We've got an integrator who wants a guarded SCARA palletizing cell that he can fit to one customer's site, about 40 a year. The cell takes small turned steel parts (85 g, 46 mm long, 14 mm shank and neck, 30 mm collar) off the customer's own conveyor and sets them into trays. That conveyor comes in from the rear at the robot's end, so leave a closable opening at least 120 mm high. He'll change grippers later, so the robot must have 650 mm reach and take 5 kg at the tool end, gripper included.

Trays are 600 x 400 mm, with at least 40 parts in each, handled in stacks of five. The operator works from one end only. Empty stacks go in by hand, no higher than 1.05 m. Full stacks leave onto the customer's trolleys, which have a deck at 230 mm and a tongue with a locking hole. Loading fresh trays mustn't stop the robot, and nobody may be able to reach anything that moves. A tray change should take under 7 s.

With the doors shut it has to stay inside 2.3 m long, 1.6 m deep and 2.6 m high, signal lamp and handles included, and under 750 kg so a small forklift can place it. The site gives 400 V three-phase, 1,600 W for us, and air at 5 to 6 bar. It's an ordinary hall, 10 to 40 °C. Price is middle of the road: no luxury, but it runs every shift, so don't save on what wears. Processes and suppliers are up to you.

---

**What a stack weighs**

The tray sets most loads. An 8 mm aluminium plate (5.2 kg), two walls (1.3 kg) and an acetal nest (2.3 kg) make 8.8 kg. Six by eight pockets hold 48 parts, another 4.1 kg. Five full trays weigh 64.5 kg, so every lift is sized for 650 N. Trays stack at 63 mm and a part stands 57 mm above the tray's underside, which leaves 6 mm.

**Two levels, with the robot at the far end**

Empty and full stacks share one end. A second 600 mm lane beside the first would add about 650 mm to a cell that is already 1,388 mm deep, and break the 1.6 m limit. So the lanes lie above each other: upper belts at 927 mm, lower ones at the trolley's 230 mm. A sheet deck parts the levels at the loading end.

The robot can't stand at the tray's short side. Seen from there the pockets run back over 476 mm, and the folded arm leaves a dead circle of 242 mm radius: 718 mm, beyond its reach. From the long side, with the shoulder at x 1,858, the pockets lie 304 to 623 mm away.

**Parting the stack**

The infeed belts run under both the waiting stack and the one being parted. A second conveyor would separate them, but needs another drive. Instead a 10 mm pneumatic lift holds the waiting stack 8 mm off the belts. At the parting place an electric lift (1,500 N, 140 mm) raises the stack, two clamps take the second tray by its grips, and the lift sets the lowest one on the belts. The clamps then carry four trays, 520 N if they are full.

**The tray lift**

The work clamps hold the full tray while the lift brings the lower stack up under it. The stopping height changes by 63 mm with each tray, so a two-position cylinder won't do. I use a 16 x 16 ball screw and a 550 W brake motor with an absolute encoder. Load and carriage come to about 760 N; 2.6 N m on a 16 mm lead gives 880 N after losses. At 2,000 rpm the lift runs at 530 mm/s.

The stack's weight acts 225 mm in front of the guides' middle: 146 N m, shared by two size 20 guides with one long block each. The motor stands beside the screw and drives it through a toothed belt. The brake is on the motor, so that belt is in the load path and needs regular inspection. If it snaps the stack drops, so a second, spring-set brake must hold the screw itself whenever the lift stands: 760 N on the 16 mm lead turn it with 1.9 N m. It fits only on top of the portal's bar, with the screw lengthened through it; that spot lies inside the arm's dead circle, clear of the tool.

**Loading while the robot works**

A fixed wall with a slot for one tray would also let an arm through. A polycarbonate shutter comes down 345 mm to 18 mm above the belts. Once its coded switch sees it shut and a tray has just been changed, the end door unlocks; opening that door cuts all tray drives and the loading zone's air, and only the robot works on. The shutter weighs 3.1 kg, against 100 N from its cylinder. Check valves hold it when the air is dumped.

The unloading door stops the robot too. A full stack leaves at 30 mm/s, only with a trolley seen, its lock bolt up and a button held.

**The four axes**

Arms of 400 and 250 mm give the 650 mm. I take 5 kg for the inner arm, 11 kg for the outer, and 6 kg at the tip with the quill. The inertia of rotors and wave generators is still to be added, and lengthens the times below.

- Shoulder: about 5.9 kg m² stretched out. A 400 W motor on an 80:1 strain-wave gear gives 80 N m, 280 N m at peak, so 450°/s takes 0.17 s. The arms' weight puts 105 N m on the gear's crossed-roller bearing, and about 6 MPa in the inner arm where its top is opened over the shoulder.
- Elbow: about 0.66 kg m². A 200 W motor at 50:1 peaks at 85 N m and reaches 720°/s in 0.1 s.
- Quill: it holds 59 N. A 200 W motor, pulleys of 32 and 57 teeth and a 20 mm lead give 320 N and 1,120 mm/s over 200 mm. A brake holds it without power.
- Wrist: 100 W through two belt stages, 18.5:1, gives 5.3 N m, 17 N m at peak. A tool of 0.05 kg m² gets 340 rad/s².

Ball screw and spline share one hollow shaft, which saves a separate guide. The gripper's grooved fingers close with 40 N a jaw on a part that weighs 0.8 N.

**Frame and guards**

A welded frame would be stiff, but every site change would mean cutting it. Slotted aluminium profiles, mostly 50 mm below and 36 mm above, take doors, sensors and panes anywhere along their slots. The panes are 4 mm polycarbonate and end 2 mm short of each slot's floor. From 10 to 40 °C the longest pane, 1,248 mm, grows 1.6 mm more than the frame, and has 4 mm.

**Processes for forty a year**

Profiles are sawn and cross-bored. Flat metal parts are laser-cut and finished in drill jigs, which needs no dies. Thick plates and jaws are milled, shafts turned. The robot's base and outer-arm chassis are sand-cast in A356, because their hollow shapes would waste most of a billet; both carry 1° of draft. The inner arm is sawn from a three-chamber extrusion. That die serves only 21 m a year, which I accept for a closed, stiff section. The arm's covers are printed in PA12, since a mould wouldn't pay. Motors, gears, screws, guides, cylinders, belts, switches and the cabinet are bought.

**Cables and air**

A 34 mm conduit arches from the base to the outer arm with motor and encoder leads, fifteen tool cores and four air tubes. Three keyed connectors and push-in air fittings on the base let the robot be changed without rewiring. The lift's drum motor hangs on a coiled cord. Cabinet and cell share three cable ports.

**Assembly and service**

The rear and front walls are glazed flat, then joined round the lower conveyors and the lift. Clamp feet are screwed down before their blocks cover the screws. The robot's base is lowered onto two dowels and bolted down, then takes the inner arm and the outer arm, which is built on the bench; hood, doors, cabinet and wiring follow. Both arm covers come off past the conduit's fitting with its lines in place; the tool's lines on top are unplugged first. A front panel held by two screws opens the way to the lift.

**Check against the brief**

- Reach 650 mm: met; the furthest pocket is at 623 mm.
- 5 kg at the tool end: the drives have the force for it; bearings and clamped coupling under an off-centre tool of that mass are to be tested. The supplied gripper suits only the 85 g part.
- 40 parts a tray: met, 48. Stacks of five: met; a full one ends at 552 mm, under the cross beam at 745 mm.
- Loading height: met, 935 mm. Loading by hand: missed, since five empty trays weigh 44 kg, too much to lift; a loading trolley of that height, bridged to the belts, must let them be pushed in. Over the rubber belts that takes about 215 N at a friction of 0.5, above the 200 N usually advised for men and 150 N for women. So rollers that carry the stack there must be worked out; whether the operator then manages it is to be tested. Trolley deck: met, 230 mm. Its tongue needs a coded tag and a hole for the 20 mm lock bolt; whether the customer's hole fits must be asked.
- Rear opening: met, 139 mm, closed by a screwed pane until the conveyor is fitted.
- Size: met without the conveyor's tunnel, 2,035 x 1,388 x 2,277 mm over handles and lamp. The robot reaches 1,225 mm behind the front handles and an arm 850 mm into a tunnel, so the tunnel's mouth stands about 2.08 m back, beyond the 1.6 m. Whether it counts as part of the customer's conveyor must be settled with the integrator.
- Mass: estimated at 585 kg with the cabinet, without trays; to be weighed.
- Tray change: estimated at 5.4 to 5.8 s; to be tested.
- Power: not shown. 900 W of robot motors and 700 W for the trays would make 1,600 W together, even with the tray drives taking turns, and leave nothing for losses and controls. So the robot pauses during a tray change, and while it works the tray drives take turns at 100 W at most: the lift fetches the lower stack at a quarter of its speed, which takes that for 760 N. These 1,000 W draw 1,330 W at an efficiency of 75%, and with about 200 W for the controls 1,530 W. A tray change draws 930 W and the same 200 W. While the robot works, only 70 W are left, on a guessed efficiency: the losses have to be worked out from the drives' data and the robot's power capped to suit. To be tested.
- Loading without stopping the robot: missed once the tray at work is full, since no tray can change while the end door is open. That door therefore unlocks only right after a tray change, which gives the operator the time of 48 parts, less about 5 s in which the lift fetches the lower stack, since the open door stops it too; whether loading then ends in time is to be tested.
- Nobody can reach anything that moves: missed in three places. While a full stack leaves, the outfeed creeps at 30 mm/s behind an open door, with a button held, and the end stop and the trolley's lock bolt move there too. And the 65 mm gap under the sills has no skirt, so a hand can reach the lift from the floor. Once the conveyor replaces the rear pane, an arm also fits in beside it. Trolley hoods must fill the doorway before anything there moves, which alters the customer's trolleys; the sills need skirts, screwed on once the forklift has set the cell down, and the conveyor a tunnel that keeps the robot out of arm's reach. Everything else is shut off or stopped; the stop circuits are to be tested.
- Operator at one end: met; both tray doors and the buttons are there.
- Air at 5 to 6 bar: met; the cylinders' forces are taken at 5 bar, the rear work clamp's at 3 bar. At 5 bar the waiting lift gives 950 N for about 480 N, five empty trays and its table.
- 10 to 40 °C: met for the panes; the cabinet's inside temperature is to be tested.
- Every shift: not shown; the life of gears, belts, guides and the lift's screw has to be worked out.
- Price: not costed; parts and work have to be priced before release.

Three weak spots remain. The end pane stands 113 mm from the shoulder axis, so only the controller's safety-rated space limit keeps the arms off it; their stopping distance has to be worked out and allowed for in that limit. The shoulder's stop bolts must be renewed after a crash at full speed. And with the quill up, the finger tips are at 1,057 mm, while the lift's portal reaches 1,055 mm, and 1,058 mm at its posts. A held part hangs lower still, so the taught path must go round the portal.

**Open points**

Not yet in the model that follows:

- Holding up its release: screw brake, trolley hoods and tags, skirts, tunnel, loading trolley, rollers at the loading place. For the skirts, their fastening to the sills and their way under the cabinet have to be worked out. For the brake, the bored bar, the screw's longer end and a lead past the moving lift have to be worked out; one of 84 mm would stand only 27 mm inside the dead circle, so a later tool more than 54 mm wide would need a smaller elbow range. The hoods and the tunnel have to be worked out from the customer's trolleys and conveyor.
- To follow with the controls: the robot's pause and power cap, the lift's slow run, the end door's timing.

design.py (build123d, millimetres) builds the pieces and their assembly, and ends with product, the parts list, where each made piece names the folder of its shop programs. Part 1 of 6:

FILE: design.py
"""Guarded two-level tray changer with a 650 mm SCARA robot on a table at its right end."""

import math
from contextlib import contextmanager
from functools import cache

from build123d import *


# ---- Standard sizes ----
PITCH = {3: 0.5, 4: 0.7, 5: 0.8, 6: 1, 8: 1.25, 10: 1.5, 12: 1.75, 16: 1.5, 22: 1.5, 25: 1.5, 32: 1.5}  # from M16: ISO fine, for cable fittings and switches
LOCK_NUT_H = 5
CLEAR = {3: 3.4, 4: 4.5, 5: 5.5, 6: 6.6, 8: 9, 10: 11, 12: 13.5}
HEAD = {3: 5.5, 4: 7, 5: 8.5, 6: 10, 8: 13, 10: 16, 12: 18}  # ISO 4762
KEY = {3: 2.5, 4: 3, 5: 4, 6: 5, 8: 6, 10: 8, 12: 10}
COUNTERBORE = {3: 6.5, 4: 8, 5: 10, 6: 11, 8: 15, 10: 18}
BEARINGS = {"6000": (10, 15.1, 26, 8), "6001": (12, 17.1, 28, 8), "6004": (20, 27, 42, 12)}  # bore, inner ring, outside, width
SEAT_FIT = 0.02  # N7: a seat is so much under the bearing, bush or dowel that is pressed in
LEAD_IN = 0.5
BOTH = (-1, 1)

# ---- Frame: slotted profiles of 50 and 36, slot 8 ----
BIG, SMALL = 50, 36
SINGLE, DOUBLE, LIGHT = (BIG, 1), (BIG, 2), (SMALL, 1)  # side, number of cores
SLOT, LIP = 8.2, 2.5
CHAMBER = {BIG: (11, 10, 15), SMALL: (8, 6.5, 10.2)}  # half width, depth of the widest part, full depth
CORE_THREAD, CORE_DEPTH = {BIG: 12, SMALL: 8}, 30
CROSS_BORE = {BIG: (16, 25, 37), SMALL: (12, 16, 28)}  # for a connector's barrel: diameter, distance from the end, depth
ANCHOR_D = {BIG: 10, SMALL: 6.6}
CAP = 3
PANE, PANE_PLAY, GASKET_PLAY = 4, 2, 0.3  # thickness; room at each slot's floor, which lets the longest pane grow 3 mm a metre; the gasket's room
SETTING_BLOCK = 30  # length of the soft blocks between a pane's edge and the slot's floor
PANE_HOLE, PANE_WASHER = 9, (6.4, 18, 1.6)  # wide, for a screwed sheet to grow; large washer ISO 7093 M6
WIDE_GASKET, THIN_GASKET = 11, 2.5  # what shows beside the profile

LENGTH, DEPTH, REAR_Y, HOOD_TOP = 2000, 980, 1250, 2012
FRONT, BACK = BIG / 2, DEPTH - BIG / 2  # middle planes of the long walls
POST_FOOT, PORTAL_FOOT, SILL_LOW = 60, 45, 65
SILL_TOP, SILL_Z = SILL_LOW + BIG, SILL_LOW + BIG / 2
WAIST_LOW = 745
WAIST_TOP = WAIST_LOW + 2 * BIG
WAIST_Z = WAIST_TOP - BIG / 2
MID_POST_X, PANEL_POST_X, PORTAL_X = 475, 1135, 1685
PORTAL_L, PORTAL_R, PORTAL_TOP = PORTAL_X - BIG / 2, PORTAL_X + BIG / 2, 1055
BEAM_LOW = 890
BEAM_TOP = BEAM_LOW + 2 * BIG
TABLE_T = 15
TABLE_TOP = BEAM_TOP + TABLE_T
END_X, TABLE_BEAM_X = LENGTH - BIG / 2, 1740
SPAN = DEPTH - 2 * BIG
UPPER_BARS, LOWER_BARS, STUB_X, STUB_L = (205, 580, 895), (197, 588, 895), 1505, 220

HALF = SMALL / 2
ROOF_LOW, ROOF_Z = HOOD_TOP - SMALL, HOOD_TOP - HALF
LEFT_X, HOOD_MID_X, DIVIDE_X, MAST_X = BIG / 2, 785, 1098, 997
HOOD_SPAN = BACK - FRONT - SMALL
DIVIDE_Z, DOOR_SILL_Z, WINDOW_SILL_Z, REAR_RAIL_Z, REAR_DOOR_LOW = 1262, 806, 871, 871, 1028
DOOR_GAP = 3
FRONT_DOOR = (PORTAL_X - DIVIDE_X - SMALL - 2 * DOOR_GAP, ROOF_LOW - DOOR_SILL_Z - HALF - 2 * DOOR_GAP)  # width, height
END_DOOR = (HOOD_SPAN - 2 * DOOR_GAP, ROOF_LOW - WAIST_TOP - 2 * DOOR_GAP)
REAR_DOOR = (END_X - DIVIDE_X - SMALL - 2 * DOOR_GAP, ROOF_LOW - REAR_DOOR_LOW - DOOR_GAP)
UNLOADING_DOOR, JAMB_Y = (SPAN - SMALL - 2 * DOOR_GAP, WAIST_LOW - SILL_TOP - 2 * DOOR_GAP), DEPTH - BIG - HALF
PANEL = (PORTAL_L - PANEL_POST_X - BIG - 2 * DOOR_GAP, WAIST_LOW - SILL_TOP - 2 * DOOR_GAP)
HINGE_H, HINGE_LEAF, HINGE_T, HINGE_PITCH, HINGE_FROM_END = 62, 31, 6, 36, 72
HINGE_REACH = HALF + DOOR_GAP / 2
STOP_REACH, STOP_T = BIG / 2 + DOOR_GAP + HALF, 6
HANDLE_PITCH, HANDLE_FROM_END = 152, 118
SWITCH, SWITCH_SCREWS, SWITCH_FROM_EDGE = (76, 150, 36), 23, {SMALL: 14, BIG: 34}  # by the lintel's profile, clear of its barrels
ARMATURE, ARMATURE_SCREWS, ARMATURE_Y = (50, 34, 6), 13, -SMALL - DOOR_GAP
LEAD_CLIP_Y, LEAD_CLIP_H = 10.5, 5.5  # from a post's slot to a door switch's lead, and from its face
LEAD_CLIPS = {(LEFT_X, BACK): (1734, 1436), (DIVIDE_X, FRONT): (1672, 1264, 909), (DIVIDE_X, BACK): (1836, 1399, 1054)}  # hood post, heights
DECK_T, DECK_SCREW_Y, DECK_NOTCH, DECK_LEADS = 3, 330, 24, [(356, 75), (70, 915)]  # the infeed motor's lead and the end door's pass its edge
POST_COVER, POST_COVER_LOW, POST_COVER_SCREWS = (135, 480, 2), 265, (40, 440)
AIR_INLET_AT = (830, 320)
CABLE_PORTS, PORT_Z, PORT_D = (155, 365, 600), 417, 64
CABINET, CABINET_X, CABINET_LOW = (745, 260, 1910), 50, 105
TOWER_D, TIER, TOWER_FOOT, TOWER_CAP, TOWER_AT = 70, 50, 57, 4, (LEFT_X, 880)
TOWER_SCREW_Y, TOWER_PORT = 44, (CABINET_X + 30, DEPTH + 45)
LOW_LANE, REAR_LANE, GAP_LANE = SILL_TOP + 18, DEPTH - 125, 1060  # for cables: z under the lower conveyors; y behind the trays; x between infeed and lift

# ---- Trays ----
MIDDLE = DEPTH / 2
TRAY_W, TRAY_L, TRAY_T, TRAY_PITCH, NEST_T = 400, 600, 8, 63, 3
WALL_W, WALL_T, WALL_H, WALL_SCREW_X, WALL_PIN_X, PIN_D, PIN_DEEP = 336, 18, TRAY_PITCH - TRAY_T - NEST_T, 110, 156, 8, 9
WALL_Y = (TRAY_L - WALL_T) / 2
WALL_THREAD, WALL_DRILLED = 10.5, 12.5  # the drill's point stays under the grip
GRIP_W, GRIP_H, GRIP_Z, GRIP_DEEP = 290, 24, 38, 10
INDEX_Z, INDEX_DEEP, INDEX_MOUTH = 25, 12, 2.5  # the hole in each wall for the work clamp's pin
POCKETS, POCKET_PITCH, POCKET_D, POCKET_MOUTH, NEST_H, RIB_W, SHANK_L = (6, 8), (54, 68), 14.5, 1.5, 20, 24, 26
UPPER_STACK_X, LOWER_STACK_X, PARTING_X, WORK_X = 308, 272, 808, 1420
UPPER_TRAYS, LOWER_TRAYS = 5, 2
WAITING_BARS = (UPPER_BARS[0], 2 * UPPER_STACK_X - UPPER_BARS[0])

# ---- Conveyors ----
STRAND = 272  # from the middle to each belt
DRUM_D, DRUM_W, BELT_T, BELT_W, SHAFT_D, SHAFT_KEY = 60, 28, 2, 25, 20, (6, 40, 60)  # key: side, length, place
BELT_R = DRUM_D / 2 + BELT_T
CROWN, TAKE_UP, JACK_X, JACK_Y, JACK_L, NIP_GUARD_T = 0.4, 8, 64, 9, 40, 2  # CROWN: on the diameter; TAKE_UP: travel of an idler
HEAD_LOW, HEAD_TOP, HEAD_T, HEAD_FOOT, HEAD_TOE, HEAD_SCREWS, HEAD_SCREW_Z = 50, 27, 20, 103, 12, (56, 76), -14
RAIL_W, RAIL_START, ROLLER_D, ROLLER_PITCH, SPACER_D, SPACER_H = 34, 36, 36, 62, 20, 33
UPPER_AXIS, LOWER_AXIS = WAIST_TOP + HEAD_LOW, SILL_TOP + SPACER_H + HEAD_LOW
UPPER_BELT, LOWER_BELT = UPPER_AXIS + BELT_R, LOWER_AXIS + BELT_R
CONVEYORS = {  # x of the left and the right shaft, and their height
    "Infeed": (UPPER_BARS[0] - HEAD_FOOT, UPPER_BARS[2] + HEAD_FOOT, UPPER_AXIS),
    "Outfeed": (LOWER_BARS[0] - HEAD_FOOT, LOWER_BARS[1] + HEAD_FOOT, LOWER_AXIS),
    "Return": (LOWER_BARS[2] - HEAD_FOOT, STUB_X + HEAD_FOOT, LOWER_AXIS),
}
HEAD_IN = STRAND + RAIL_W / 2
HEAD_OUT = HEAD_IN + HEAD_T
GEARBOX, TORQUE_ARM_T, GEAR_MOTOR_D, GEAR_MOTOR_H, MOTOR_STUB, HUB_D = 96, 8, 112, 160, 90, 35
GUIDE_TOP, GUIDE_Y, MOTOR_POST_TOP, SENSOR_POST_H, POST_Y = 250, 140, 960, 165, 78
SHORT_POST_H = 130  # it stays under the parting clamp's guide shaft
SENSOR_Z, SENSOR_REACH, SENSOR_PLATE_T, MAST_SENSOR_Z = 955, 40, 5, 1460
LOCK_X, LOCK_Y, LOCK_SCREW_Y, LOCK_STROKE, LOCK_PORT, LOCK_REED = 160, 73, 12, 30, (42, 0, 80), (14, -20, 55)
TROLLEY_SWITCH, TROLLEY_SWITCH_Z, TROLLEY_SWITCH_LUG, TROLLEY_SWITCH_SCREWS = (22, 60, 23), 245, 4, 18
SIDE_GUIDE_W, SIDE_GUIDE_T, GUIDE_PILLAR_Y = 26, 8, 320
SIDE_GUIDES = {  # corners of the guiding edge as x and room beside a tray; pillars as x and distance from the middle; what they stand on, the guide's underside
    "Infeed": ([(260, 34), (300, 22), (510, 22), (620, 5), (1200, 5)], [(WAITING_BARS[1], 336), *[(x, GUIDE_PILLAR_Y) for x in UPPER_BARS[1:]]], WAIST_TOP, UPPER_BELT + 3),
    "Return": ([(770, 14), (860, 2), (1545, 2)], [(x, GUIDE_PILLAR_Y) for x in (LOWER_BARS[2], STUB_X)], SILL_TOP, LOWER_BELT),
}
END_STOP_D, END_STOP_BODY, END_STOP_TOP, END_STOP_STROKE, END_STOP_SCREWS, CREEP_SENSOR_X = 16, 90, LOWER_BELT + 15, 20, 29, 300

# ---- Tray clamps and stack lift ----
CLAMP_Y, CLAMP_T, CLAMP_H, CLAMP_STROKE, GUIDE_PINS, FOOT_T = 337, 20, 60, 20, 101, 8  # CLAMP_Y: from the middle to the block
CLAMPS = {"Work": (WORK_X, 258, 80, 938), "Parting": (PARTING_X, 378, 168, 1016)}  # x, block length, rods, height of the cylinder
JAW_T, JAW_W, JAW_LOW, FINGER_T, FINGER_L = 12, 250, -11, 8, 15
GUIDE_SHAFT, BUSH_D, BUSH_L = (12, 100), 21, 57  # long ball bush LM12L
FINGER_TOP = UPPER_BELT + GRIP_Z + GRIP_H / 2 - CLAMPS["Work"][3]  # the roof of the work tray's grip lies on the finger
FINGER_CHAMFER, FINGER_END_CHAMFER, INDEX_NOSE = 2, 7, 4
CYLINDER_W, CYLINDER_SCREWS, CYLINDER_ENDS, SPARE_STROKE = 40, [(k * 14, j * 14) for k in BOTH for j in BOTH], 30, 5  # compact cylinder of bore 25
CYLINDER_SCREW_L = 65  # one length for both strokes
WORK_FOOT_SCREWS, WORK_POST_X = 120, 150
STACK_TABLE, STACK_PLATE_T = (300, 440, 10), 10
STACK_LIFTS = {  # x, the cross bars that carry it, its table's top when raised, stroke, height of its body
    "Stack": (PARTING_X, UPPER_BARS[1:], 1062, 140, 220),
    "Waiting": (UPPER_STACK_X, WAITING_BARS, UPPER_BELT + 8, 10, 60),
}
STACK_BODY, STACK_YOKE, STACK_RODS, STACK_PLATE_SCREWS = (84, 160), (44, 146, 12), (-55, 0, 55), 70
STACK_SCREWS, YOKE_SCREWS = [(j * 34, k * 65) for j in BOTH for k in BOTH], [(0, k * 28) for k in BOTH]

# ---- Tray lift ----
LIFT_STROKE, LIFT_SINK = UPPER_BELT - LOWER_BELT, 5  # it sinks below the lower belts, so that they alone carry the stack
COLUMN_Y, GUIDE_H, CARRIAGE_T, LIFT_ARM_T, LIFT_ARM_Y = 120, 30, 10, 10, 150
CARRIAGE_X = PORTAL_L - GUIDE_H - CARRIAGE_T
CARRIAGE_LOW, CARRIAGE_TOP, LIFT_ARM_TOP, LIFT_ARM_SCREWS = -168, 60, 27, (-148, -70, 8)  # from the drums' axes
LIFT_DRUMS, LIFT_BELT_Y, SLIDE_SCREWS, SLIDE_Z, DRUM_LEAD_Z = (1115, 1580), 135, (1200, 1500), 18, -18
LIFT_MOTOR_Y, LIFT_PULLEY_D, LIFT_PULLEY_Z, LIFT_LEAD, LIFT_PLATE_T, LIFT_PLATE_SCREWS = 850, 62, 131, 16, 15, 66
FOOT_PLATE_END, FOOT_PLATE_T, END_BUFFER, END_BUFFER_Y, LIMIT_OVERRUN = 178, 20, (25, 35), 42, 3
SUPPORT_D, SUPPORT_SPIGOT, SUPPORT_FLANGE, SUPPORT_CIRCLE, SUPPORT_NUT_H = 36, 17, 10, 44, 8  # flanged support unit FK12
LIFT_ARM_TIP, ROLLER_STUB_D, CORD_CLIP, CLIP_REACH = 25, 12, (1280, -55), 11
GUIDE_LOW, GUIDE_L, GUIDE_HOLES, GUIDE_BLOCK_Z, GUIDE_BLOCK_L = 150, 840, range(30, 840, 60), 25, 100  # size 20: M5 at a pitch of 60
BLOCK_SCREWS = [(j * 16, k * 25) for j in BOTH for k in BOTH]  # linear guide of size 20
BRACKET_LOW, NUT_BRACKET_H, NUT_BRACKET_SCREWS = 15, 30, 18
BEARING_FLOAT, CIRCLIP = 2, (11.5, 15.5, 1)  # the screw's upper bearing may slide so far each way; DIN 471 for a 12 shaft
HOME_SENSOR_Y, HOME_SENSOR_Z, HOME_SENSOR_TAIL = 78, BELT_R + (TRAY_T + LIFT_SINK) / 2, 22  # it meets a tray's plate on the lift's belts and on the lower ones

# ---- Shutter ----
MAST_Y, SHUTTER_LOW, SHUTTER_H, SHUTTER_T, SHUTTER_STROKE = 75, 1290, 560, 6, 345
SHUTTER_GUIDE, SHUTTER_GROOVE, SHUTTER_X, SHUTTER_GUIDE_SCREWS = (54, 630, 18), 10, 1028, 240
MAST_PLATE, MAST_PLATE_SCREWS = (BIG, 250, 3), (-15, -55)
SHUTTER_DRIVE_Z, SHUTTER_DRIVE_SCREWS, SHUTTER_SWITCH_Y, SHUTTER_SWITCH_SCREWS = 1645, 15, 120, 12
SHUTTER_TUBE, CHECK_VALVE_H, CHECK_VALVE_SCREW_X, CHECK_VALVE_PORTS = 25, 22, 7, (5.5, 16.5)  # the cylinder's side, and the valve block under its foot
FILLER, FILLER_SCREWS = (88, 390), 150  # it reaches from the side pane to behind the shutter's edge

# ---- Robot: base. Heights from the table, about the shoulder axis ----
ROBOT_AT = (1858, 497)
INNER_L, OUTER_L, QUILL_STROKE = 400, 250, 200
SHOULDER_RANGE, ELBOW_RANGE, WRIST_RANGE = 125, 145, 360
SHOULDER_POSE, ELBOW_POSE = 32, -76
DRAFT = 1
BASE_H, BARREL_D, BOX_W, BOX_BACK, FOOT_H = 197, 164, 124, 172, 24
FOOT_W, FOOT_FRONT = 180, 85
FOOT_HOLES = [(k * 77, y) for k in BOTH for y in (66, -150)]
FOOT_WASHER = (13, 24, 2.5)  # ISO 7089 M12, 300 HV, for the bolts' 110 N m on the casting
FOOT_PINS, FOOT_PIN_D = [(k * 76, -110) for k in BOTH], PIN_D + 0.02  # reamed G7
ROOM_D, ROOM_W, BASE_WALL, WELL_D, SEAT_BORE, SEAT_H, BASE_FILLET = 136, 92, 13, 139, 112, 16, 3
CONDUIT_Y, CONDUIT_D, FITTING_H = -126, 34, 54
ELBOW_FITTING = (24, 45, 36)  # bend radius, angle, length of its nut
FITTING_FLANGE, FITTING_STEM, FITTING_NOTCH, NUT_RIBS = 74, 8, (18, 44), 12  # the notch at the covers' seam clears the nut
ARCH_X, ARCH_Y, ARCH_Z = 157, 56, 596  # crown of the conduit, over the inner arm
BACK_PLATE, BACK_PLATE_Z, BACK_PLATE_T, BACK_OPENING = (114, 166), 110, 4, (84, 130)
AIR_PORTS, USER_PORT, PLUG_STEM = [(x, 14) for x in (-27, -9, 9, 27)], (0, -12), 10
HARNESS_PLUGS = {  # place on the back plate, thread, what it is
    "Power": ((-21, -42), 32, "round power connector M32, keyed, 19 poles, 400 V 16 A"),
    "Signal": ((21, -42), 25, "round signal connector M25, keyed, 26 poles, screened"),
}
GLANDS = [spot for spot, _, _ in HARNESS_PLUGS.values()]
ARM_LOW, ARM_SEAT = 201, 1.5  # ARM_SEAT: pilots for the gears' outputs
# Strain-wave gear units: flange, its thickness, output face to flange, body, output, its bolt circle and thread, the flange's circle, count and thread, pilot
GEAR_32 = dict(flange=138, thick=12, rise=33, body=113, output=80, circle=55, m=10, outer=125, count=12, outer_m=6, pilot=90)
GEAR_25 = dict(flange=107, thick=10, rise=26, body=86, output=62, circle=42, m=8, outer=96, count=10, outer_m=5, pilot=67)
GEAR_PILOT_H, SHOULDER_FLANGE_T, MOTOR_RECESS = 5, 20, 2
O_RING_SEAT, O_RING_DEEP = 58.5, 1.35  # for inch size 034, squeezed by a quarter
SHOULDER_OUTPUT = ARM_LOW + ARM_SEAT
SEAT_Z = SHOULDER_OUTPUT - GEAR_32["rise"] - GEAR_32["thick"] - SHOULDER_FLANGE_T
# Servo motors: frame, spigot, bolt circle, thread, shaft, shaft length
FRAME_60 = dict(side=60, spigot=50, circle=70, m=5, shaft=14, reach=30)
FRAME_40 = dict(side=40, spigot=30, circle=46, m=4, shaft=8, reach=25)
MOTORS = {"Shoulder": (FRAME_60, 84), "Elbow": (FRAME_60, 58), "Quill": (FRAME_60, 52), "Wrist": (FRAME_40, 58)}  # frame, stator length
ENCODER_H, BRAKE_H, MOTOR_FLANGE_T, MOTOR_CORNER = 20, 27, 7, 0.32
SINK_H, SINK_T, SINK_HALF, FINS, FIN_T = 40, 16, 25, 6, 2.5

# ---- Robot: inner arm ----
ARM_W, ARM_H, ARM_END, ARM_CAP_T = 126, 51, 59, 6
ARM_TOP_WALL, ARM_FLOOR, ARM_WALL, ARM_WEB_Y = 8, 13, 7, 22
ARM_L = INNER_L + 2 * ARM_END
ARM_LID_D, BUFFER_X = 80, 246
STOP_BOLT_M, STOP_BOLT_D, STOP_BOLT_H, STOP_BOLT_X = 12, 24, 16, 128  # they meet the base's box 5 degrees past the shoulder's range
BARB, CATCH_D, CATCH_FROM_END, CATCH_Y = 0.6, 6, 8.2, 42.5
OUTER_LOW = ARM_LOW + ARM_H + 2

# ---- Robot: outer arm. Heights from its underside, about the elbow axis ----
TAIL, WAIST_X, NOSE, ARM_HALF, NOSE_HALF = -63, 125, 300, 71, 44
TAIL_R, WAIST_R, NOSE_R = 50, 200, 28
CHASSIS_H, FLOOR, RIM, COVER_TOP, CAP_TOP, COVER_WALL, COVER_EDGE, SEAM_X = 53, 26, 7, 211, 430, 2.5, 8, 12
CAP_BACK, CAP_HALF, CAP_TAPER = 192, 43, 1.6
CAP_BLEND = [(-1, 13), (1.5, 7), (5, 2.8), (10, 0.6), (16, 0)]  # height over the hood, and how far it spreads
GEAR_RECESS, ADAPTER_T = 14, 12
ELBOW_OUTPUT = GEAR_RECESS - GEAR_25["thick"] - GEAR_25["rise"]
BELT_PITCH, PITCH_LINE, GROOVE_R, GROOVE_DEEP = 3, 0.38, 0.91, 1.28  # toothed belts and pulleys HTD 3M
TEETH = {"Quill motor": 32, "Screw nut": 57, "Wrist motor": 20, "Reduction": 100, "Pinion": 20, "Spline nut": 74}
QUILL_AT = (OUTER_L, 0)
QUILL_MOTOR_AT, WRIST_MOTOR_AT, IDLER_AT = (69, 29), (82, -38), (161, -8)  # for belts of 501, 366 and 327
QUILL_D, QUILL_BORE, QUILL_LEAD, QUILL_LOW, QUILL_TOP = 20, 14, 20, -68, 375
NUT_D, NUT_BODY, NUT_FLANGE, NUT_CIRCLE, NUT_HUB_CIRCLE, NUT_LOW, NUT_TOP = 43.5, 56, 72, 64, 34, -30, 18
BRIDGE_LOW, BRIDGE_T, QUILL_PLATE_Z, QUILL_PLATE_T, WRIST_PLATE_Z, WRIST_PLATE_T = 106, 10, 127, 5, 92, 5
WIDE_BELT_Z, NARROW_BELT_Z, QUILL_BELT_Z = 58, 81, 145.5
WIDE_BELT, NARROW_BELT, QUILL_BELT = 25, 9, 15
BRIDGE_PILLARS = [(x, k * y) for x, y in ((215, 40), (285, 26)) for k in BOTH]
PILLAR_D, SPIGOT_D, SPIGOT_H = 12, 8, 6  # the spigots bring the two nuts into line
WRIST_PILLARS = [(56, -52), (56, -14), (110, -58.5)]  # all outside the belt's loop
SUPPORT_SCREWS = [(107, 44), (119, 54), (131, 44)]
ADAPTER_SCREWS = [(j * 24, k * 39) for j in BOTH for k in BOTH]
HOLDER_LOW, HOLDER_TOP, HOLDER_D, HOLDER_FLANGE, HOLDER_SCREW_Y = 8, 42, 34, 8, 25
TENSION_AT, TENSION_SCREW_Y, TENSION_H = [(IDLER_AT[0] + 27, IDLER_AT[1]), (WRIST_PILLARS[0][0] - 15, WRIST_PILLARS[0][1])], 11, 12
TOP_PLATE_T, BRACKET_T, BRACKET_Y, BRACKET_SCREW_Y, BRACKET_SCREW_X, PAD_Y = 6, 2, 64.5, 54, 17, 49
TOP_PLATE_TOP = COVER_TOP - COVER_WALL
TOP_PLATE_LOW = TOP_PLATE_TOP - TOP_PLATE_T
COVER_SCREW_Z, COVER_SCREW_X, TOP_SCREWS = 74, 10, [(x, k * y) for x, y in ((-42, 20), (104, 32)) for k in BOTH]
USER_X, VALVE_X = 78, 240
BOARD, BOARD_Z, BOARD_HOLES, BOARD_GAP = (44, 60, 1.6), 158, 25, 6
COUPLING_D, COUPLING_TOP, GRIPPER_TOP, GRIPPER_D, GRIPPER_H, JAW_STROKE, TIP_Z = 44, -52, -88, 42, 78, 3, -202


# ======== Shared features ========
X, Y, Z = Vector(1, 0, 0), Vector(0, 1, 0), Vector(0, 0, 1)
UP, DOWN = (Align.CENTER, Align.CENTER, Align.MIN), (Align.CENTER, Align.CENTER, Align.MAX)
CUT = Mode.SUBTRACT


def at(x=0, y=0, z=0, up=Z, side=None):
    """A place whose own z points along up, and whose own x along side."""
    return Plane((x, y, z), side or (Y if abs(up.X) > 0.9 else X), up).location


def polar(r, angle):
    return r * math.cos(math.radians(angle)), r * math.sin(math.radians(angle))


def bolt_circle(d, count, z=0, start=0, centre=(0, 0), up=Z):
    spots = [polar(d / 2, start + 360 * k / count) for k in range(count)]
    return [at(centre[0] + x, centre[1] + y, z, up) for x, y in spots]


def lifted(places, height):
    return [place * Pos(0, 0, height) for place in places]


def block(x0, x1, y0, y1, z0, z1, mode=Mode.ADD):
    with Locations(((x0 + x1) / 2, (y0 + y1) / 2, (z0 + z1) / 2)):
        Box(abs(x1 - x0), abs(y1 - y0), abs(z1 - z0), mode=mode)


def boss(places, d, height):
    with Locations(*places):
        Cylinder(d / 2, height, align=UP)


def hole(places, d, depth):
    with Locations(*places):
        Cylinder(d / 2, depth, align=DOWN, mode=CUT)


def lead_in(places, d, size=LEAD_IN):
    with Locations(*places):
        Cone(d / 2, d / 2 + size, size, align=DOWN, mode=CUT)


def tapped(places, d, depth):
    """A blind thread, with the tap drill three pitches deeper."""
    hole(places, d, depth)
    hole(places, tap_drill(d), depth + math.ceil(3 * PITCH[d]))


def tap_drill(d):
    return {8: 6.8, 12: 10.2}.get(d, d - PITCH[d])


def counterbored(places, d, sink, depth):
    hole(places, CLEAR[d], depth)
    hole(places, COUNTERBORE[d], sink)


def countersunk(places, d, depth):
    hole(places, CLEAR[d], depth)
    lead_in(places, CLEAR[d], 1.12 * d - CLEAR[d] / 2)


def turned(points, mode=Mode.ADD):
    """Revolves a half section of (diameter, z) about z."""
    with BuildSketch(Plane.XZ) as half:
        Polygon(*[(d / 2, z) for d, z in points], align=None)
    revolve(half.sketch, Axis.Z, mode=mode)


def prism(points, amount, plane=Plane.XY, mode=Mode.ADD):
    with BuildSketch(plane) as outline:
        Polygon(*points, align=None)
    extrude(outline.sketch, amount, dir=plane.z_dir, mode=mode)


def rounded(corners, plane=Plane.XY):
    """A sketch through corners (x, y, radius)."""
    with BuildSketch() as outline:
        Polygon(*[c[:2] for c in corners], align=None)
        for x, y, r in corners:
            if r:
                fillet(outline.vertices().sort_by_distance((x, y, 0))[0], r)
    return plane * outline.sketch


def slab(corners, z0, z1, mode=Mode.ADD):
    extrude(rounded(corners, Plane.XY.offset(z0)), z1 - z0, dir=Z, mode=mode)


def slots(spots, m, z, thick, travel=3):
    """Room along x, for tensioning a belt."""
    with BuildSketch(Plane.XY.offset(z)) as outline:
        with Locations(*spots):
            SlotOverall(CLEAR[m] + travel, CLEAR[m])
    extrude(outline.sketch, thick, dir=Z, mode=CUT)


def oblong(x0, x1, y0, y1, r):
    return [(x0, y0, r), (x1, y0, r), (x1, y1, r), (x0, y1, r)]


def mirrored(half):
    """The corners of an outline that is symmetric about x, from those at +y."""
    return [(x, -y, r) for x, y, r in half] + half[::-1]


def mirrored_x(half):
    return half + [(-x, y, r) for x, y, r in half[::-1]]


def sleeve(bore, outside, z0, z1):
    with BuildPart() as part:
        turned([(bore, z0), (outside, z0), (outside, z1), (bore, z1)])
    return part.part


def thread(places, d, depth, male=False, pitch=None):
    """The threads of a bought part, from each place inward."""
    return [{"male": male, "d": d, "pitch": pitch or PITCH[d], "from": list(p.position), "to": list((p * Pos(0, 0, -depth)).position)} for p in places]


# ======== Standard parts ========
def make_screw(standard, d, length):
    with BuildPart() as part:
        tip = [(0, -length), (0.8 * d, -length), (d, -length + 0.1 * d)]
        top, key = 0, KEY[d]
        if standard == "ISO4762":
            top = d
            turned([*tip, (d, 0), (HEAD[d], 0), (HEAD[d], top), (0, top)])
        elif standard == "ISO7380":
            top, key, wide = 0.55 * d, 0.65 * d, {4: 7.6, 5: 9.5, 6: 10.5}[d]
            turned([*tip, (d, 0), (wide, 0), (wide, 0.12 * d), (0.8 * wide, 0.38 * d), (0.8 * d, top), (0, top)])
        elif standard == "ISO10642":
            key = 0.62 * d
            turned([*tip, (d, -0.62 * d), (2.24 * d, 0), (0, 0)])
        else:
            key = 0.5 * d
            turned([*tip, (d, 0), (0, 0)])
        if standard == "ISO4017":
            prism([polar(0.92 * d, 60 * k) for k in range(6)], 0.7 * d)
        else:
            prism([polar(key / math.sqrt(3), 60 * k) for k in range(6)], -0.45 * d, Plane.XY.offset(top), CUT)
    return part.part


def make_bearing_ring(number, outer):
    bore, middle, outside, width = BEARINGS[number]
    return sleeve(middle + 0.2, outside, 0, width) if outer else sleeve(bore, middle, 0, width)


def make_slot_nut(m):
    """Hammer nut for slot 8; z = 0 is the profile's face, the slot runs along x."""
    with BuildPart() as part:
        turned([(m, -0.5), (8, -0.5), (8, -LIP), (14, -LIP), (14, -5), (9, -7.5), (m, -7.5)])
        block(-3.95, 3.95, -8, 8, -8, 0, Mode.INTERSECT)
    return part.part


def make_anchor(side):
    """Its T-head lies behind the lips of the slot that runs along x, its shank in a member's core and through the barrel."""
    d, (barrel, reach, _) = ANCHOR_D[side], CROSS_BORE[side]
    end, groove = reach + barrel / 2, reach - 1
    with BuildPart() as part:
        half = [(3.9, 0), (3.9, -LIP), (7, -LIP), (7, -5), (4.5, -7.5)]
        prism([(-y, z) for y, z in half] + half[::-1], 14, Plane.YZ.offset(-7))
        turned([(0, 0), (d, 0), (d, groove - 1.5), (d - 3, groove), (d, groove + 1.5), (d, end - 0.5), (d - 1, end), (0, end)])
    return part.part


def make_barrel(side):
    """It lies in a member's cross bore, whose mouth is z = 0; the cone of its set screw draws the anchor in by its groove."""
    d, far, m = CROSS_BORE[side][0] - 0.1, CHAMBER[side][2] - side, {BIG: 10, SMALL: 8}[side]
    with BuildPart() as part:
        turned([(0, -2), (m, -2), (m, -1), (d, -1), (d, far), (0, far)])
        prism([polar(m / 2 / math.sqrt(3), 60 * k) for k in range(6)], -4, Plane.XY.offset(-2), CUT)
        hole([at(0, d / 2, -side / 2, Y)], ANCHOR_D[side] + 0.1, d)
    return part.part


def make_end_cap(section):
    side, cores = section
    with BuildPart() as part:
        slab(oblong(-side * cores / 2, side * cores / 2, -side / 2, side / 2, 1.5), -CAP, 0)
        boss([at(x) for x in core_places(section)], tap_drill(CORE_THREAD[side]) + 0.08, 8)
    return part.part


def make_foot(d, height):
    """Levelling foot with its lock nut; z = 0 is the post's end."""
    with BuildPart() as part:
        plate = 3.8 * d
        turned([(0, -height), (plate, -height), (plate, 3 - height), (1.6 * d, 11 - height), (d, 12 - height), (d, 2 * d), (0, 2 * d)])
        prism([polar(0.9 * d, 60 * k) for k in range(6)], 8, Plane.XY.offset(11 - height))
        prism([polar(0.9 * d, 60 * k) for k in range(6)], -0.5 * d)
    return part.part


def belt(small, large, apart, width, thick):
    """A closed belt on two wheels of these diameters, the small one at the origin, the large one along x."""
    lean = math.degrees(math.asin((large - small) / 2 / apart))
    with BuildPart() as part:
        for grow, mode in ((thick, Mode.ADD), (0, CUT)):
            r, big = small / 2 + grow, large / 2 + grow
            (ax, ay), (bx, by) = polar(r, 90 + lean), polar(big, 90 + lean)
            with BuildSketch():
                with BuildLine():
                    ThreePointArc((ax, ay), (-r, 0), (ax, -ay))
                    Line((ax, -ay), (apart + bx, -by))
                    ThreePointArc((apart + bx, -by), (apart + big, 0), (apart + bx, by))
                    Line((apart + bx, by), (ax, ay))
                make_face()
            extrude(amount=width / 2, both=True, mode=mode)
    return part.part


# ======== Frame ========
def core_places(section):
    side, cores = section
    return [(k - (cores - 1) / 2) * side for k in range(cores)]


def profile_section(section):
    """Outline and chambers of a slotted profile, as lists of points."""
    side, cores = section
    wide, shoulder, deep = CHAMBER[side]
    half = [(SLOT / 2, 0), (SLOT / 2, LIP), (wide, LIP), (wide, shoulder), (wide - deep + shoulder, deep)]
    slot = [(-u, v) for u, v in half] + half[::-1]
    w, h, outline = side * cores / 2, side / 2, []
    for turn, (reach, along, slots) in enumerate([(h, w, core_places(section)), (w, h, [0])] * 2):
        edge = [(1 - along, 0), *[(s + u, v) for s in slots for u, v in slot], (along - 1, 0)]
        c, s = (round(v) for v in polar(1, 90 * turn))
        outline += [(u * c + (reach - v) * s, u * s - (reach - v) * c) for u, v in edge]
    far = h - wide - LIP
    chambers = [[(i * (w - a), j * (h - b)) for a, b in ((LIP, LIP), (far, LIP), (far, far), (LIP, far))] for i in BOTH for j in BOTH]
    if cores == 2:
        chambers.append([(-far, LIP - h), (far, LIP - h), (far, h - LIP), (-far, h - LIP)])
    return outline, chambers


@cache
def profile_face(section):
    outline, chambers = profile_section(section)
    with BuildSketch() as face:
        Polygon(*outline, align=None)
        for chamber in chambers:
            Polygon(*chamber, align=None, mode=CUT)
        with Locations(*[(x, 0) for x in core_places(section)]):
            Circle(tap_drill(CORE_THREAD[section[0]]) / 2, mode=CUT)
    return face.sketch


BOTH_BORED, START_BORED, END_BORED, SAWN = ("bored", "bored"), ("bored", None), (None, "bored"), (None, None)
FOOTED, STANDING = ("tapped", "bored"), ("tapped", None)
MEMBERS = {  # section, length, the work on its two ends
    "Corner post": (DOUBLE, WAIST_LOW - POST_FOOT, FOOTED),
    "Middle post": (SINGLE, WAIST_LOW - POST_FOOT, FOOTED),
    "Panel post": (DOUBLE, WAIST_LOW - SILL_TOP, BOTH_BORED),
    "Portal post": (SINGLE, PORTAL_TOP - PORTAL_FOOT, STANDING),
    "Table post": (DOUBLE, BEAM_LOW - POST_FOOT, FOOTED),
    "Short sill": (SINGLE, MID_POST_X - BIG / 2 - 2 * BIG, BOTH_BORED),
    "Long sill": (SINGLE, PORTAL_L - MID_POST_X - BIG / 2, BOTH_BORED),
    "Table sill": (DOUBLE, LENGTH - 2 * BIG - PORTAL_R, BOTH_BORED),
    "Waist rail": (DOUBLE, PORTAL_L - CAP, END_BORED),
    "Table rail": (DOUBLE, LENGTH - PORTAL_R - CAP, START_BORED),
    "Cross bar": (SINGLE, SPAN, BOTH_BORED),
    "Cross beam": (DOUBLE, SPAN, BOTH_BORED),
    "Stub bar": (SINGLE, STUB_L, START_BORED),
    "Door jamb": (LIGHT, WAIST_LOW - SILL_TOP, BOTH_BORED),
    "Lift column": (SINGLE, PORTAL_TOP - BIG - SILL_TOP, BOTH_BORED),
    "Short lift column": (SINGLE, PORTAL_TOP - BIG - SILL_TOP - SPACER_H - FOOT_PLATE_T, FOOTED),
    "Lift post": (SINGLE, WAIST_TOP - BIG - SILL_TOP, BOTH_BORED),
    "Guide post": (SINGLE, GUIDE_TOP - SILL_TOP, START_BORED),
    "Stack guide": (DOUBLE, LOWER_BARS[1] - LOWER_BARS[0] - BIG, BOTH_BORED),
    "Motor post": (SINGLE, MOTOR_POST_TOP - WAIST_TOP, START_BORED),
    "Sensor post": (LIGHT, SENSOR_POST_H, START_BORED),
    "Short sensor post": (LIGHT, SHORT_POST_H, START_BORED),
    "Work sensor post": (LIGHT, SENSOR_POST_H, STANDING),
    "Hood post": (LIGHT, HOOD_TOP - WAIST_TOP, START_BORED),
    "Long hood rail": (LIGHT, HOOD_MID_X - LEFT_X - SMALL, BOTH_BORED),
    "Short hood rail": (LIGHT, DIVIDE_X - HOOD_MID_X - SMALL, BOTH_BORED),
    "Hood cross rail": (LIGHT, HOOD_SPAN, BOTH_BORED),
    "Mast": (SINGLE, HOOD_TOP - DIVIDE_Z + HALF, SAWN),
    "Mast tie": (LIGHT, DIVIDE_X - HALF - MAST_X - BIG / 2, BOTH_BORED),
    "Filler post": (LIGHT, DIVIDE_Z - HALF - WAIST_TOP - CAP, END_BORED),
    "Latch post": (LIGHT, ROOF_LOW - DOOR_SILL_Z - HALF, BOTH_BORED),
    "Hinge post": (LIGHT, HOOD_TOP - DOOR_SILL_Z - HALF, START_BORED),
    "Window post": (LIGHT, HOOD_TOP - WINDOW_SILL_Z - HALF, START_BORED),
    "Doorway rail": (LIGHT, PORTAL_X - DIVIDE_X - SMALL, BOTH_BORED),
    "Window rail": (LIGHT, END_X - PORTAL_X - SMALL, BOTH_BORED),
    "Corner stub": (LIGHT, SMALL - CAP, END_BORED),
    "Roof stub": (LIGHT, SMALL - CAP + FRONT - HALF, END_BORED),
    "Roof rail": (LIGHT, BACK - HALF, BOTH_BORED),
    "End roof rail": (LIGHT, REAR_Y - HALF, BOTH_BORED),
    "Annex roof rail": (LIGHT, REAR_Y - BACK - SMALL, BOTH_BORED),
    "Annex sill": (LIGHT, REAR_Y - HALF - DEPTH, BOTH_BORED),
    "Rear rail": (LIGHT, END_X - DIVIDE_X - SMALL, BOTH_BORED),
    "Rear post": (LIGHT, HOOD_TOP - POST_FOOT, STANDING),
    "Front door stile": (LIGHT, FRONT_DOOR[1], SAWN),
    "Front door rail": (LIGHT, FRONT_DOOR[0] - 2 * SMALL, BOTH_BORED),
    "End door stile": (LIGHT, END_DOOR[1], SAWN),
    "End door rail": (LIGHT, END_DOOR[0] - 2 * SMALL, BOTH_BORED),
    "Rear door stile": (LIGHT, REAR_DOOR[1], SAWN),
    "Rear door rail": (LIGHT, REAR_DOOR[0] - 2 * SMALL, BOTH_BORED),
    "Unloading door stile": (LIGHT, UNLOADING_DOOR[1], SAWN),
    "Unloading door rail": (LIGHT, UNLOADING_DOOR[0] - 2 * SMALL, BOTH_BORED),
    "Panel stile": (LIGHT, PANEL[1], SAWN),
    "Panel rail": (LIGHT, PANEL[0] - 2 * SMALL, BOTH_BORED),
}
LONG = {name: length for name, (_, length, _) in MEMBERS.items()}
LOWER, UPPER, ON_WAIST = (BIG, BIG, WIDE_GASKET), (SMALL, SMALL, THIN_GASKET), (SMALL, BIG, THIN_GASKET)  # profile round it and under it, gasket that shows
OPENINGS = {  # width, height, kind
    "Stack window": (LONG["Short sill"], LONG["Panel post"], LOWER),
    "Drive window": (PANEL_POST_X - BIG - MID_POST_X - BIG / 2, LONG["Panel post"], LOWER),
    "Lift window": (PANEL[0] + 2 * DOOR_GAP, LONG["Panel post"], LOWER),
    "Table window": (LONG["Table sill"], BEAM_LOW - SILL_LOW - 2 * BIG, LOWER),
    "End window": (SPAN, BEAM_LOW - SILL_LOW - 2 * BIG, LOWER),
    "Wide hood pane": (LONG["Long hood rail"], ROOF_LOW - WAIST_TOP, ON_WAIST),
    "Narrow hood pane": (LONG["Short hood rail"], ROOF_LOW - WAIST_TOP, ON_WAIST),
    "Dividing pane": (HOOD_SPAN, ROOF_LOW - DIVIDE_Z - HALF, UPPER),
    "Robot window": (LONG["Window rail"], ROOF_LOW - WINDOW_SILL_Z - HALF, UPPER),
    "End pane": (LONG["End roof rail"], ROOF_LOW - BEAM_TOP, ON_WAIST),
    "Upper annex pane": (LONG["Annex roof rail"], ROOF_LOW - WAIST_TOP - SMALL, UPPER),
    "Lower annex pane": (LONG["Annex sill"], REAR_RAIL_Z - SILL_Z - SMALL, UPPER),
    "Left annex pane": (LONG["Annex sill"], WAIST_TOP - SILL_Z - HALF, UPPER),
    "Rear pane": (LONG["Rear rail"], REAR_RAIL_Z - SILL_Z - SMALL, UPPER),
    "Front door pane": (LONG["Front door rail"], FRONT_DOOR[1] - 2 * SMALL, UPPER),
    "End door pane": (LONG["End door rail"], END_DOOR[1] - 2 * SMALL, UPPER),
    "Rear door pane": (LONG["Rear door rail"], REAR_DOOR[1] - 2 * SMALL, UPPER),
    "Unloading door pane": (LONG["Unloading door rail"], UNLOADING_DOOR[1] - 2 * SMALL, UPPER),
    "Panel pane": (LONG["Panel rail"], PANEL[1] - 2 * SMALL, UPPER),
}


def cross_bores(name, end):
    """The mouths of the bores for the connectors' barrels at one end, 0 or 1."""
    section, length, _ = MEMBERS[name]
    reach = CROSS_BORE[section[0]][1]
    return [at(x, section[0] / 2, (reach, length - reach)[end], Y) for x in core_places(section)]


def make_member(name):
    """A sawn length of profile along z; an end is cross-bored from +y for connectors, or tapped for a foot or a screw."""
    section, length, ends = MEMBERS[name]
    d, _, depth = CROSS_BORE[section[0]]
    with BuildPart() as part:
        extrude(profile_face(section), length, dir=Z)
        for end, work in enumerate(ends):
            if work == "bored":
                hole(cross_bores(name, end), d, depth)
            elif work == "tapped":
                hole([at(x, up=-Z) for x in core_places(section)], CORE_THREAD[section[0]], CORE_DEPTH)
        if name == "Panel stile":
            hole([at(0, HALF, length / 2, Y)], CLEAR[6], SMALL)
    return part.part


def make_panel_stop():
    """It lies on the back of a post, and its nose behind the access panel."""
    with BuildPart() as part:
        slab(oblong(-12, STOP_REACH + 14, -15, 15, 2), SMALL - BIG, STOP_T)
        block(-12, BIG / 2 + 2, -15, 15, SMALL - BIG, 0, CUT)
        hole([at(z=STOP_T)], CLEAR[6], STOP_T)
        hole([at(STOP_REACH, 0, STOP_T)], 6, STOP_T + BIG - SMALL)
    return part.part


END_PANE_STEP = (DEPTH + 4, REAR_RAIL_Z + HALF - BEAM_TOP)


def pane_outline(name, play):
    """It ends so far short of the slots' floors, and of any face that it meets; its corners are cut off to clear the connectors."""
    width, height, (round_it, under, _) = OPENINGS[name]
    (b, low, deep), off = (CHAMBER[side][2] - play for side in (round_it, under, BIG)), play - GASKET_PLAY
    left = [(b, height + b, 0), (-b, height - b, 0), (-b, b, 0), (b, -low, 0)]
    if name == "End window":  # notched at the barrels in the table's posts
        left[1:2] = [(off, height + off, 0), (off, height - 36, 4), (-b, height - 36 - b, 0)]
    right = [(width - x, y, r) for x, y, r in left[::-1]]
    if name == "Lower annex pane":  # it starts in the table's post
        left[1:3] = [(-deep, height - deep, 0), (-deep, deep, 0)]
    elif name == "Left annex pane":  # it starts against the back wall
        left = [(0, height + b, 0), (0, -low, 0)]
    elif name == "End pane":  # a tongue stands in the end beam's slot, and behind the table it steps down into the annex's rail
        x, y = END_PANE_STEP
        left[2:] = [(-b, off, 0), (BIG + 4, off, 4), (BIG + 4 + low, -low, 0), (DEPTH - BIG - 4 - low, -low, 0), (DEPTH - BIG - 4, off, 4), (x, off, 4), (x, y - b, 0)]
        right[:2] = [(width - b, y - b, 0), (width + b, y + b, 0)]
    return left + right


def make_pane(name, ports=()):
    """A pane for the opening of that name; the origin is the opening's corner, z = 0 the slot's middle."""
    with BuildPart() as part:
        slab(pane_outline(name, PANE_PLAY), -SLOT / 2, PANE - SLOT / 2)
        if ports:
            hole([at(x, PORT_Z - SILL_TOP) for x in ports], PORT_D, SLOT)
    return part.part


def make_left_back_panel():
    return make_pane("Stack window", [x - 2 * BIG for x in CABLE_PORTS[:2]])


def make_right_back_panel():
    left = MID_POST_X + BIG / 2
    with BuildPart() as part:
        add(make_pane("Drive window", [CABLE_PORTS[2] - left]))
        hole([at(AIR_INLET_AT[0] - left, AIR_INLET_AT[1] - SILL_TOP)], 16, SLOT)
    return part.part

def make_gasket(name):
    """Glazing strip, wedged into the slots beside the pane, and soft setting blocks: two above and below the pane, one at each side."""
    width, height, (_, _, shows) = OPENINGS[name]
    back, front, half = -SLOT / 2, PANE - SLOT / 2, SETTING_BLOCK / 2
    with BuildPart() as part:
        slab(pane_outline(name, GASKET_PLAY), back, SLOT / 2)
        slab(pane_outline(name, PANE_PLAY), back, front, CUT)
        for x0, x1 in ((-BIG, width / 3 - half), (width / 3 + half, 2 * width / 3 - half), (2 * width / 3 + half, width + BIG)):
            for y0, y1 in ((-height, height / 2 - half), (height / 2 + half, height + BIG)):
                block(x0, x1, y0, y1, back, front, CUT)
        block(shows * (name != "Left annex pane"), width - shows, shows, height - shows * (name != "Blanking pane"), -SLOT, SLOT, CUT)
        if name == "End pane":
            block(END_PANE_STEP[0] + shows, width - shows, END_PANE_STEP[1] + shows, shows, -SLOT, SLOT, CUT)
    return part.part


ROOF_SCREWS = {
    "Left roof": [(x, y) for x in (LEFT_X + 60, DIVIDE_X - 140) for y in (FRONT, BACK)],
    "Right roof": [(x, y) for x in (DIVIDE_X + 60, END_X - 60) for y in (-HALF, REAR_Y)],
}


TOWER_SCREWS = [(TOWER_AT[0], TOWER_AT[1] + k * TOWER_SCREW_Y) for k in BOTH]


def roof(name, x0, x1, y0, y1, more=()):
    with BuildPart() as part:
        block(x0, x1, y0, y1, 0, PANE)
        hole([at(x, y, PANE) for x, y in (*ROOF_SCREWS[name], *more)], PANE_HOLE, PANE)
    return part.part


def make_left_roof():
    return roof("Left roof", LEFT_X - HALF, DIVIDE_X - 1, FRONT - HALF, BACK + HALF, TOWER_SCREWS)


def make_right_roof():
    return roof("Right roof", DIVIDE_X + 1, END_X + HALF, -SMALL, REAR_Y + HALF)


BLANKING_SCREWS = [(x, z) for x in (DIVIDE_X, END_X) for z in (REAR_RAIL_Z + 40, REAR_DOOR_LOW - 30)] + [((DIVIDE_X + END_X) / 2, REAR_RAIL_Z)]


def make_blanking_pane():
    """It covers the slot under the rear door, until the tunnel of the user's parts conveyor takes its place."""
    with BuildPart() as part:
        block(DIVIDE_X - HALF, END_X + HALF, REAR_RAIL_Z - HALF, REAR_DOOR_LOW - DOOR_GAP, 0, PANE)
        hole([at(x, z, PANE) for x, z in BLANKING_SCREWS], PANE_HOLE, PANE)
    return part.part


def make_pane_washer():
    bore, d, t = PANE_WASHER
    return sleeve(bore, d, 0, t)


DECK_SCREWS = [(x, MIDDLE + k * DECK_SCREW_Y) for x in (*WAITING_BARS, UPPER_BARS[1]) for k in (-1, 0, 1)]


def make_deck():
    """It hangs under the upper cross bars, and shuts each level off from the other's door."""
    (w, d), x, r = STACK_BODY, UPPER_STACK_X, DECK_NOTCH / 2
    with BuildPart() as part:
        slab(oblong(BIG + 1, UPPER_BARS[1] + BIG / 2, BIG + 1, DEPTH - BIG - 1, 3), 0, DECK_T)
        slab(oblong(x - w / 2 - 2, x + w / 2 + 2, MIDDLE - d / 2 - 2, MIDDLE + d / 2 + 2, 4), 0, DECK_T, CUT)
        for u, v in DECK_LEADS:
            y0, y1 = (0, v + r) if v < MIDDLE else (v - r, DEPTH)
            slab(oblong(u - r, u + r, y0, y1, 8), 0, DECK_T, CUT)
        hole([at(u, v, DECK_T) for u, v in DECK_SCREWS], CLEAR[6], DECK_T)
    return part.part


def make_post_cover():
    """It lies on the back of the front lift post, beside the lower stack's way; x = 0 is the post's slot, y is up."""
    w, h, t = POST_COVER
    with BuildPart() as part:
        slab(oblong(BIG / 2 - w, BIG / 2, 0, h, 3), 0, t)
        hole([at(0, y, t) for y in POST_COVER_SCREWS], CLEAR[6], t)
    return part.part


def make_hinge_leaf(moving):
    """The pin lies along y; the fixed leaf reaches to +x and carries the outer knuckles."""
    side, third = -1 if moving else 1, HINGE_H / 6
    with BuildPart() as part:
        block(side * (HINGE_T + 0.3), side * HINGE_LEAF, -HINGE_H / 2, HINGE_H / 2, -HINGE_T, 0)
        for y0, y1 in [(0.1 - third, third - 0.1)] if moving else [(-HINGE_H / 2, -third), (third, HINGE_H / 2)]:
            boss([at(0, y0, 0, Y)], 2 * HINGE_T, y1 - y0)
            block(0, side * HINGE_LEAF, y0, y1, -HINGE_T, 0)
        if moving:
            hole([at(0, third, 0, Y)], 6.1, 2 * third)
        else:
            boss([at(0, -third, 0, Y)], 6, 2 * third)
        countersunk([at(side * HINGE_REACH, k * HINGE_PITCH / 2) for k in BOTH], 6, HINGE_T)
    return part.part


def make_handle():
    with BuildPart() as part:
        reach = HANDLE_PITCH / 2 + 11
        bow = [(-reach, 0, 0), (22 - reach, 0, 0), (22 - reach, 30, 8), (reach - 22, 30, 8), (reach - 22, 0, 0), (reach, 0, 0), (reach, 42, 14), (-reach, 42, 14)]
        extrude(rounded(bow, Plane.YZ), 11, both=True)
        counterbored([at(0, k * HANDLE_PITCH / 2, 42) for k in BOTH], 6, 34, 42)
    return part.part


def make_armature(packing):
    w, h, t = ARMATURE
    with BuildPart() as part:
        slab(oblong(-w / 2, w / 2, -h / 2, h / 2, 3), -packing, t)
        countersunk([at(k * ARMATURE_SCREWS, 0, t) for k in BOTH], 6, t + packing)
    return part.part


def make_lead_clip():
    """The lead runs along y."""
    with BuildPart() as part:
        block(-6, 6, -10, 10, 0, 1.5)
        boss([at(0, -5, LEAD_CLIP_H, Y)], 10, 10)
        hole([at(0, 5, LEAD_CLIP_H, Y)], 6.4, 10)
    return part.part


def make_door_switch():
    """Interlock with a holding magnet; it lies on the inside of the lintel, and the door shuts against it."""
    w, h, t = SWITCH
    with BuildPart() as part:
        slab(oblong(-w / 2, w / 2, HALF - h, HALF, 4), 0, t)
        block(-w / 2, w / 2, ARMATURE_Y - BIG / 2, ARMATURE_Y + HALF, 0, ARMATURE[2], CUT)
        lid_screws = [at(k * (w / 2 - 8), y, z, way) for k in BOTH for y in (HALF - h + 8, HALF - h + 58) for z, way in ((0, -Z), (t, Z))]
        hole(lid_screws, 7, 3)
        boss(lifted(lid_screws, -3), 5.5, 2.5)
        counterbored([at(k * SWITCH_SCREWS, 0, t) for k in BOTH], 6, t - 8, t)
        boss([at(0, HALF - h, t / 2, -Y)], 18, 16)
    return part.part


CABINET_SCREWS = [at(x, DEPTH + 2, z, Y) for x in (CABINET_X + 70, CABINET_X + CABINET[0] - 70) for z in (WAIST_LOW + BIG / 2, WAIST_Z)]
CABINET_LOCKS = [at(CABINET_X + x, DEPTH + CABINET[1] + 18, CABINET_LOW + z, Y) for x in (13, CABINET[0] - 13) for z in (300, CABINET[2] - 300)]
STOP_BUTTON, MAIN_SWITCH, MAINS_INLET = (at(CABINET_X, DEPTH + y, z, -X) for y, z in ((90, 1400), (170, 1250), (170, 300)))
BUTTONS = {  # place, colour
    "Start": (at(CABINET_X, DEPTH + 90, 1335, -X), "#2f9e4f plastic", "push button 24 V, 16 mm"),
    "Reset": (at(CABINET_X, DEPTH + 90, 1285, -X), "#1f7fc4 plastic", "push button 24 V, 16 mm"),
    "Unload": (at(CABINET_X, DEPTH + 90, 1235, -X), "white plastic", "hold-to-run push button 24 V, two channels, 16 mm"),
}
PENDANT_HOLDER, PENDANT_GLAND, PENDANT = at(CABINET_X, DEPTH + 110, 900, -X, -Y), at(CABINET_X, DEPTH + 60, 720, -X), (110, 210, 44)
HOLDER_BACK = 10
HOLDER_FIXING = [at(k * 35, 85, HOLDER_BACK) for k in BOTH]
TOWER_GLAND, AIR_INLET = at(*TOWER_PORT, CABINET_LOW + CABINET[2]), at(AIR_INLET_AT[0], BACK + SLOT / 2, AIR_INLET_AT[1], Y)
CABINET_EARTH, FRAME_EARTH = at(720, DEPTH + 10, 560, Y, -X), at(330, DEPTH - BIG, WAIST_LOW + BIG / 2, -Y)
GEAR_Y, LUG, LUG_T, TERMINAL_GAP = DEPTH + 10, 24, 3, 30
SWITCHGEAR = {  # what it is; width, height and depth; grams; x and z of each copy
    "Terminal rail": ("DIN rail on two brackets with fuses and spring terminals, 400 V 16 A", (60, 550, 75), 1800, [(385, PORT_Z)]),
    "Transformer": ("transformer 400 V to 200 V, 1.5 kVA", (200, 140, 140), 12000, [(430, 240)]),
    "Power supply": ("power supply 24 V 20 A", (70, 125, 125), 1300, [(255, 650)]),
    "Safety relay": ("programmable two-channel safety relay 24 V for two zones, with a standstill delay for the door magnets and two contactors 400 V 16 A", (110, 100, 110), 1100, [(160, 1100)]),
    "Drive contactors": ("two pairs of positively guided contactors 24 V 16 A, one for each zone", (90, 80, 90), 900, [(240, 240)]),
    "Motor driver": ("DC motor driver 24 V 10 A with position input and brake output", (40, 110, 90), 300, [(x, 650) for x in (427, 597)]),
    "Sequence controller": ("PLC 24 V with 48 inputs, 32 outputs and a field bus to the drives", (120, 100, 80), 600, [(512, 1300)]),
    "Braking resistor": ("braking resistor 400 ohm, 200 W, with thermal cut-out", (60, 160, 60), 700, [(640, 1750)]),
    "Inverter": ("vector inverter 400 V 750 W with safe torque-off, safely limited speed, encoder input, brake chopper and brake output", (70, 150, 130), 900, [(x, 1000) for x in (385, 470, 555, 640)]),
    "Robot controller": ("robot controller 200 V with four servo amplifiers, 12 A peak, a 24 V 1 A brake output interlocked with servo-on, dynamic braking, safety-rated axis, speed and space limits and overload breaker", (260, 420, 200), 9000, [(320, 1600)]),
}


def gear_places(name):
    return [at(x, GEAR_Y, z, Y, Z if name == "Terminal rail" else -X) for x, z in SWITCHGEAR[name][3]]


def gear_lugs(name):
    return [at(0, k * (SWITCHGEAR[name][1][1] + LUG) / 2, LUG_T) for k in BOTH]


GEAR_SCREWS = [place * lug for name in SWITCHGEAR for place in gear_places(name) for lug in gear_lugs(name)]
WELD_NUTS = lifted(GEAR_SCREWS, -LUG_T) + [CABINET_EARTH] + [PENDANT_HOLDER * place for place in lifted(HOLDER_FIXING, -HOLDER_BACK)]


def make_switchgear(name):
    """A unit with a lug at each end; the terminals bridge the cable ports."""
    w, h, d = SWITCHGEAR[name][1]
    with BuildPart() as part:
        block(-w / 2, w / 2, -h / 2, h / 2, 0, d)
        block(-LUG / 2, LUG / 2, -h / 2 - LUG, h / 2 + LUG, 0, LUG_T)
        if name == "Terminal rail":
            block(-w / 2, w / 2, LUG_T - h / 2, h / 2 - LUG_T, 0, TERMINAL_GAP, CUT)
        hole(gear_lugs(name), CLEAR[6], LUG_T)
    return part.part


def make_cabinet():
    """Sheet-steel enclosure, drawn in its place; its door is at the rear."""
    (w, d, h), x, z = CABINET, CABINET_X, CABINET_LOW
    with BuildPart() as part:
        block(x, x + w, DEPTH, DEPTH + d, z, z + h)
        block(x + 2, x + w - 2, DEPTH + 2, DEPTH + d - 2, z + 2, z + h - 2, CUT)
        block(x + 20, x + w - 20, DEPTH + d - 2, DEPTH + d, z + 20, z + h - 20, CUT)
        for k in range(9):  # louvres of the filter fan
            block(x + w, x + w + 14, DEPTH + 55, DEPTH + 185, z + h - 200 + 16 * k, z + h - 191 + 16 * k)
        block(x + 90, x + 215, DEPTH + 60, DEPTH + 185, z + h, z + h + 12)  # air outlet
        hole([at(port, DEPTH, PORT_Z, -Y) for port in CABLE_PORTS], PORT_D, 2)
        hole(CABINET_SCREWS, CLEAR[6], 2)
        boss(lifted(CABINET_LOCKS, -26), 12, 8)
        hole(lifted(CABINET_LOCKS, -18), 6, 8)
        boss(lifted(WELD_NUTS, -8), 12, 8)
        hole(WELD_NUTS, 6, 8)
        hole([TOWER_GLAND, PENDANT_GLAND, STOP_BUTTON, *(place for place, *_ in BUTTONS.values())], 16, 2)
        hole([MAIN_SWITCH], 22, 2)
        hole([MAINS_INLET], 25, 2)
    return part.part
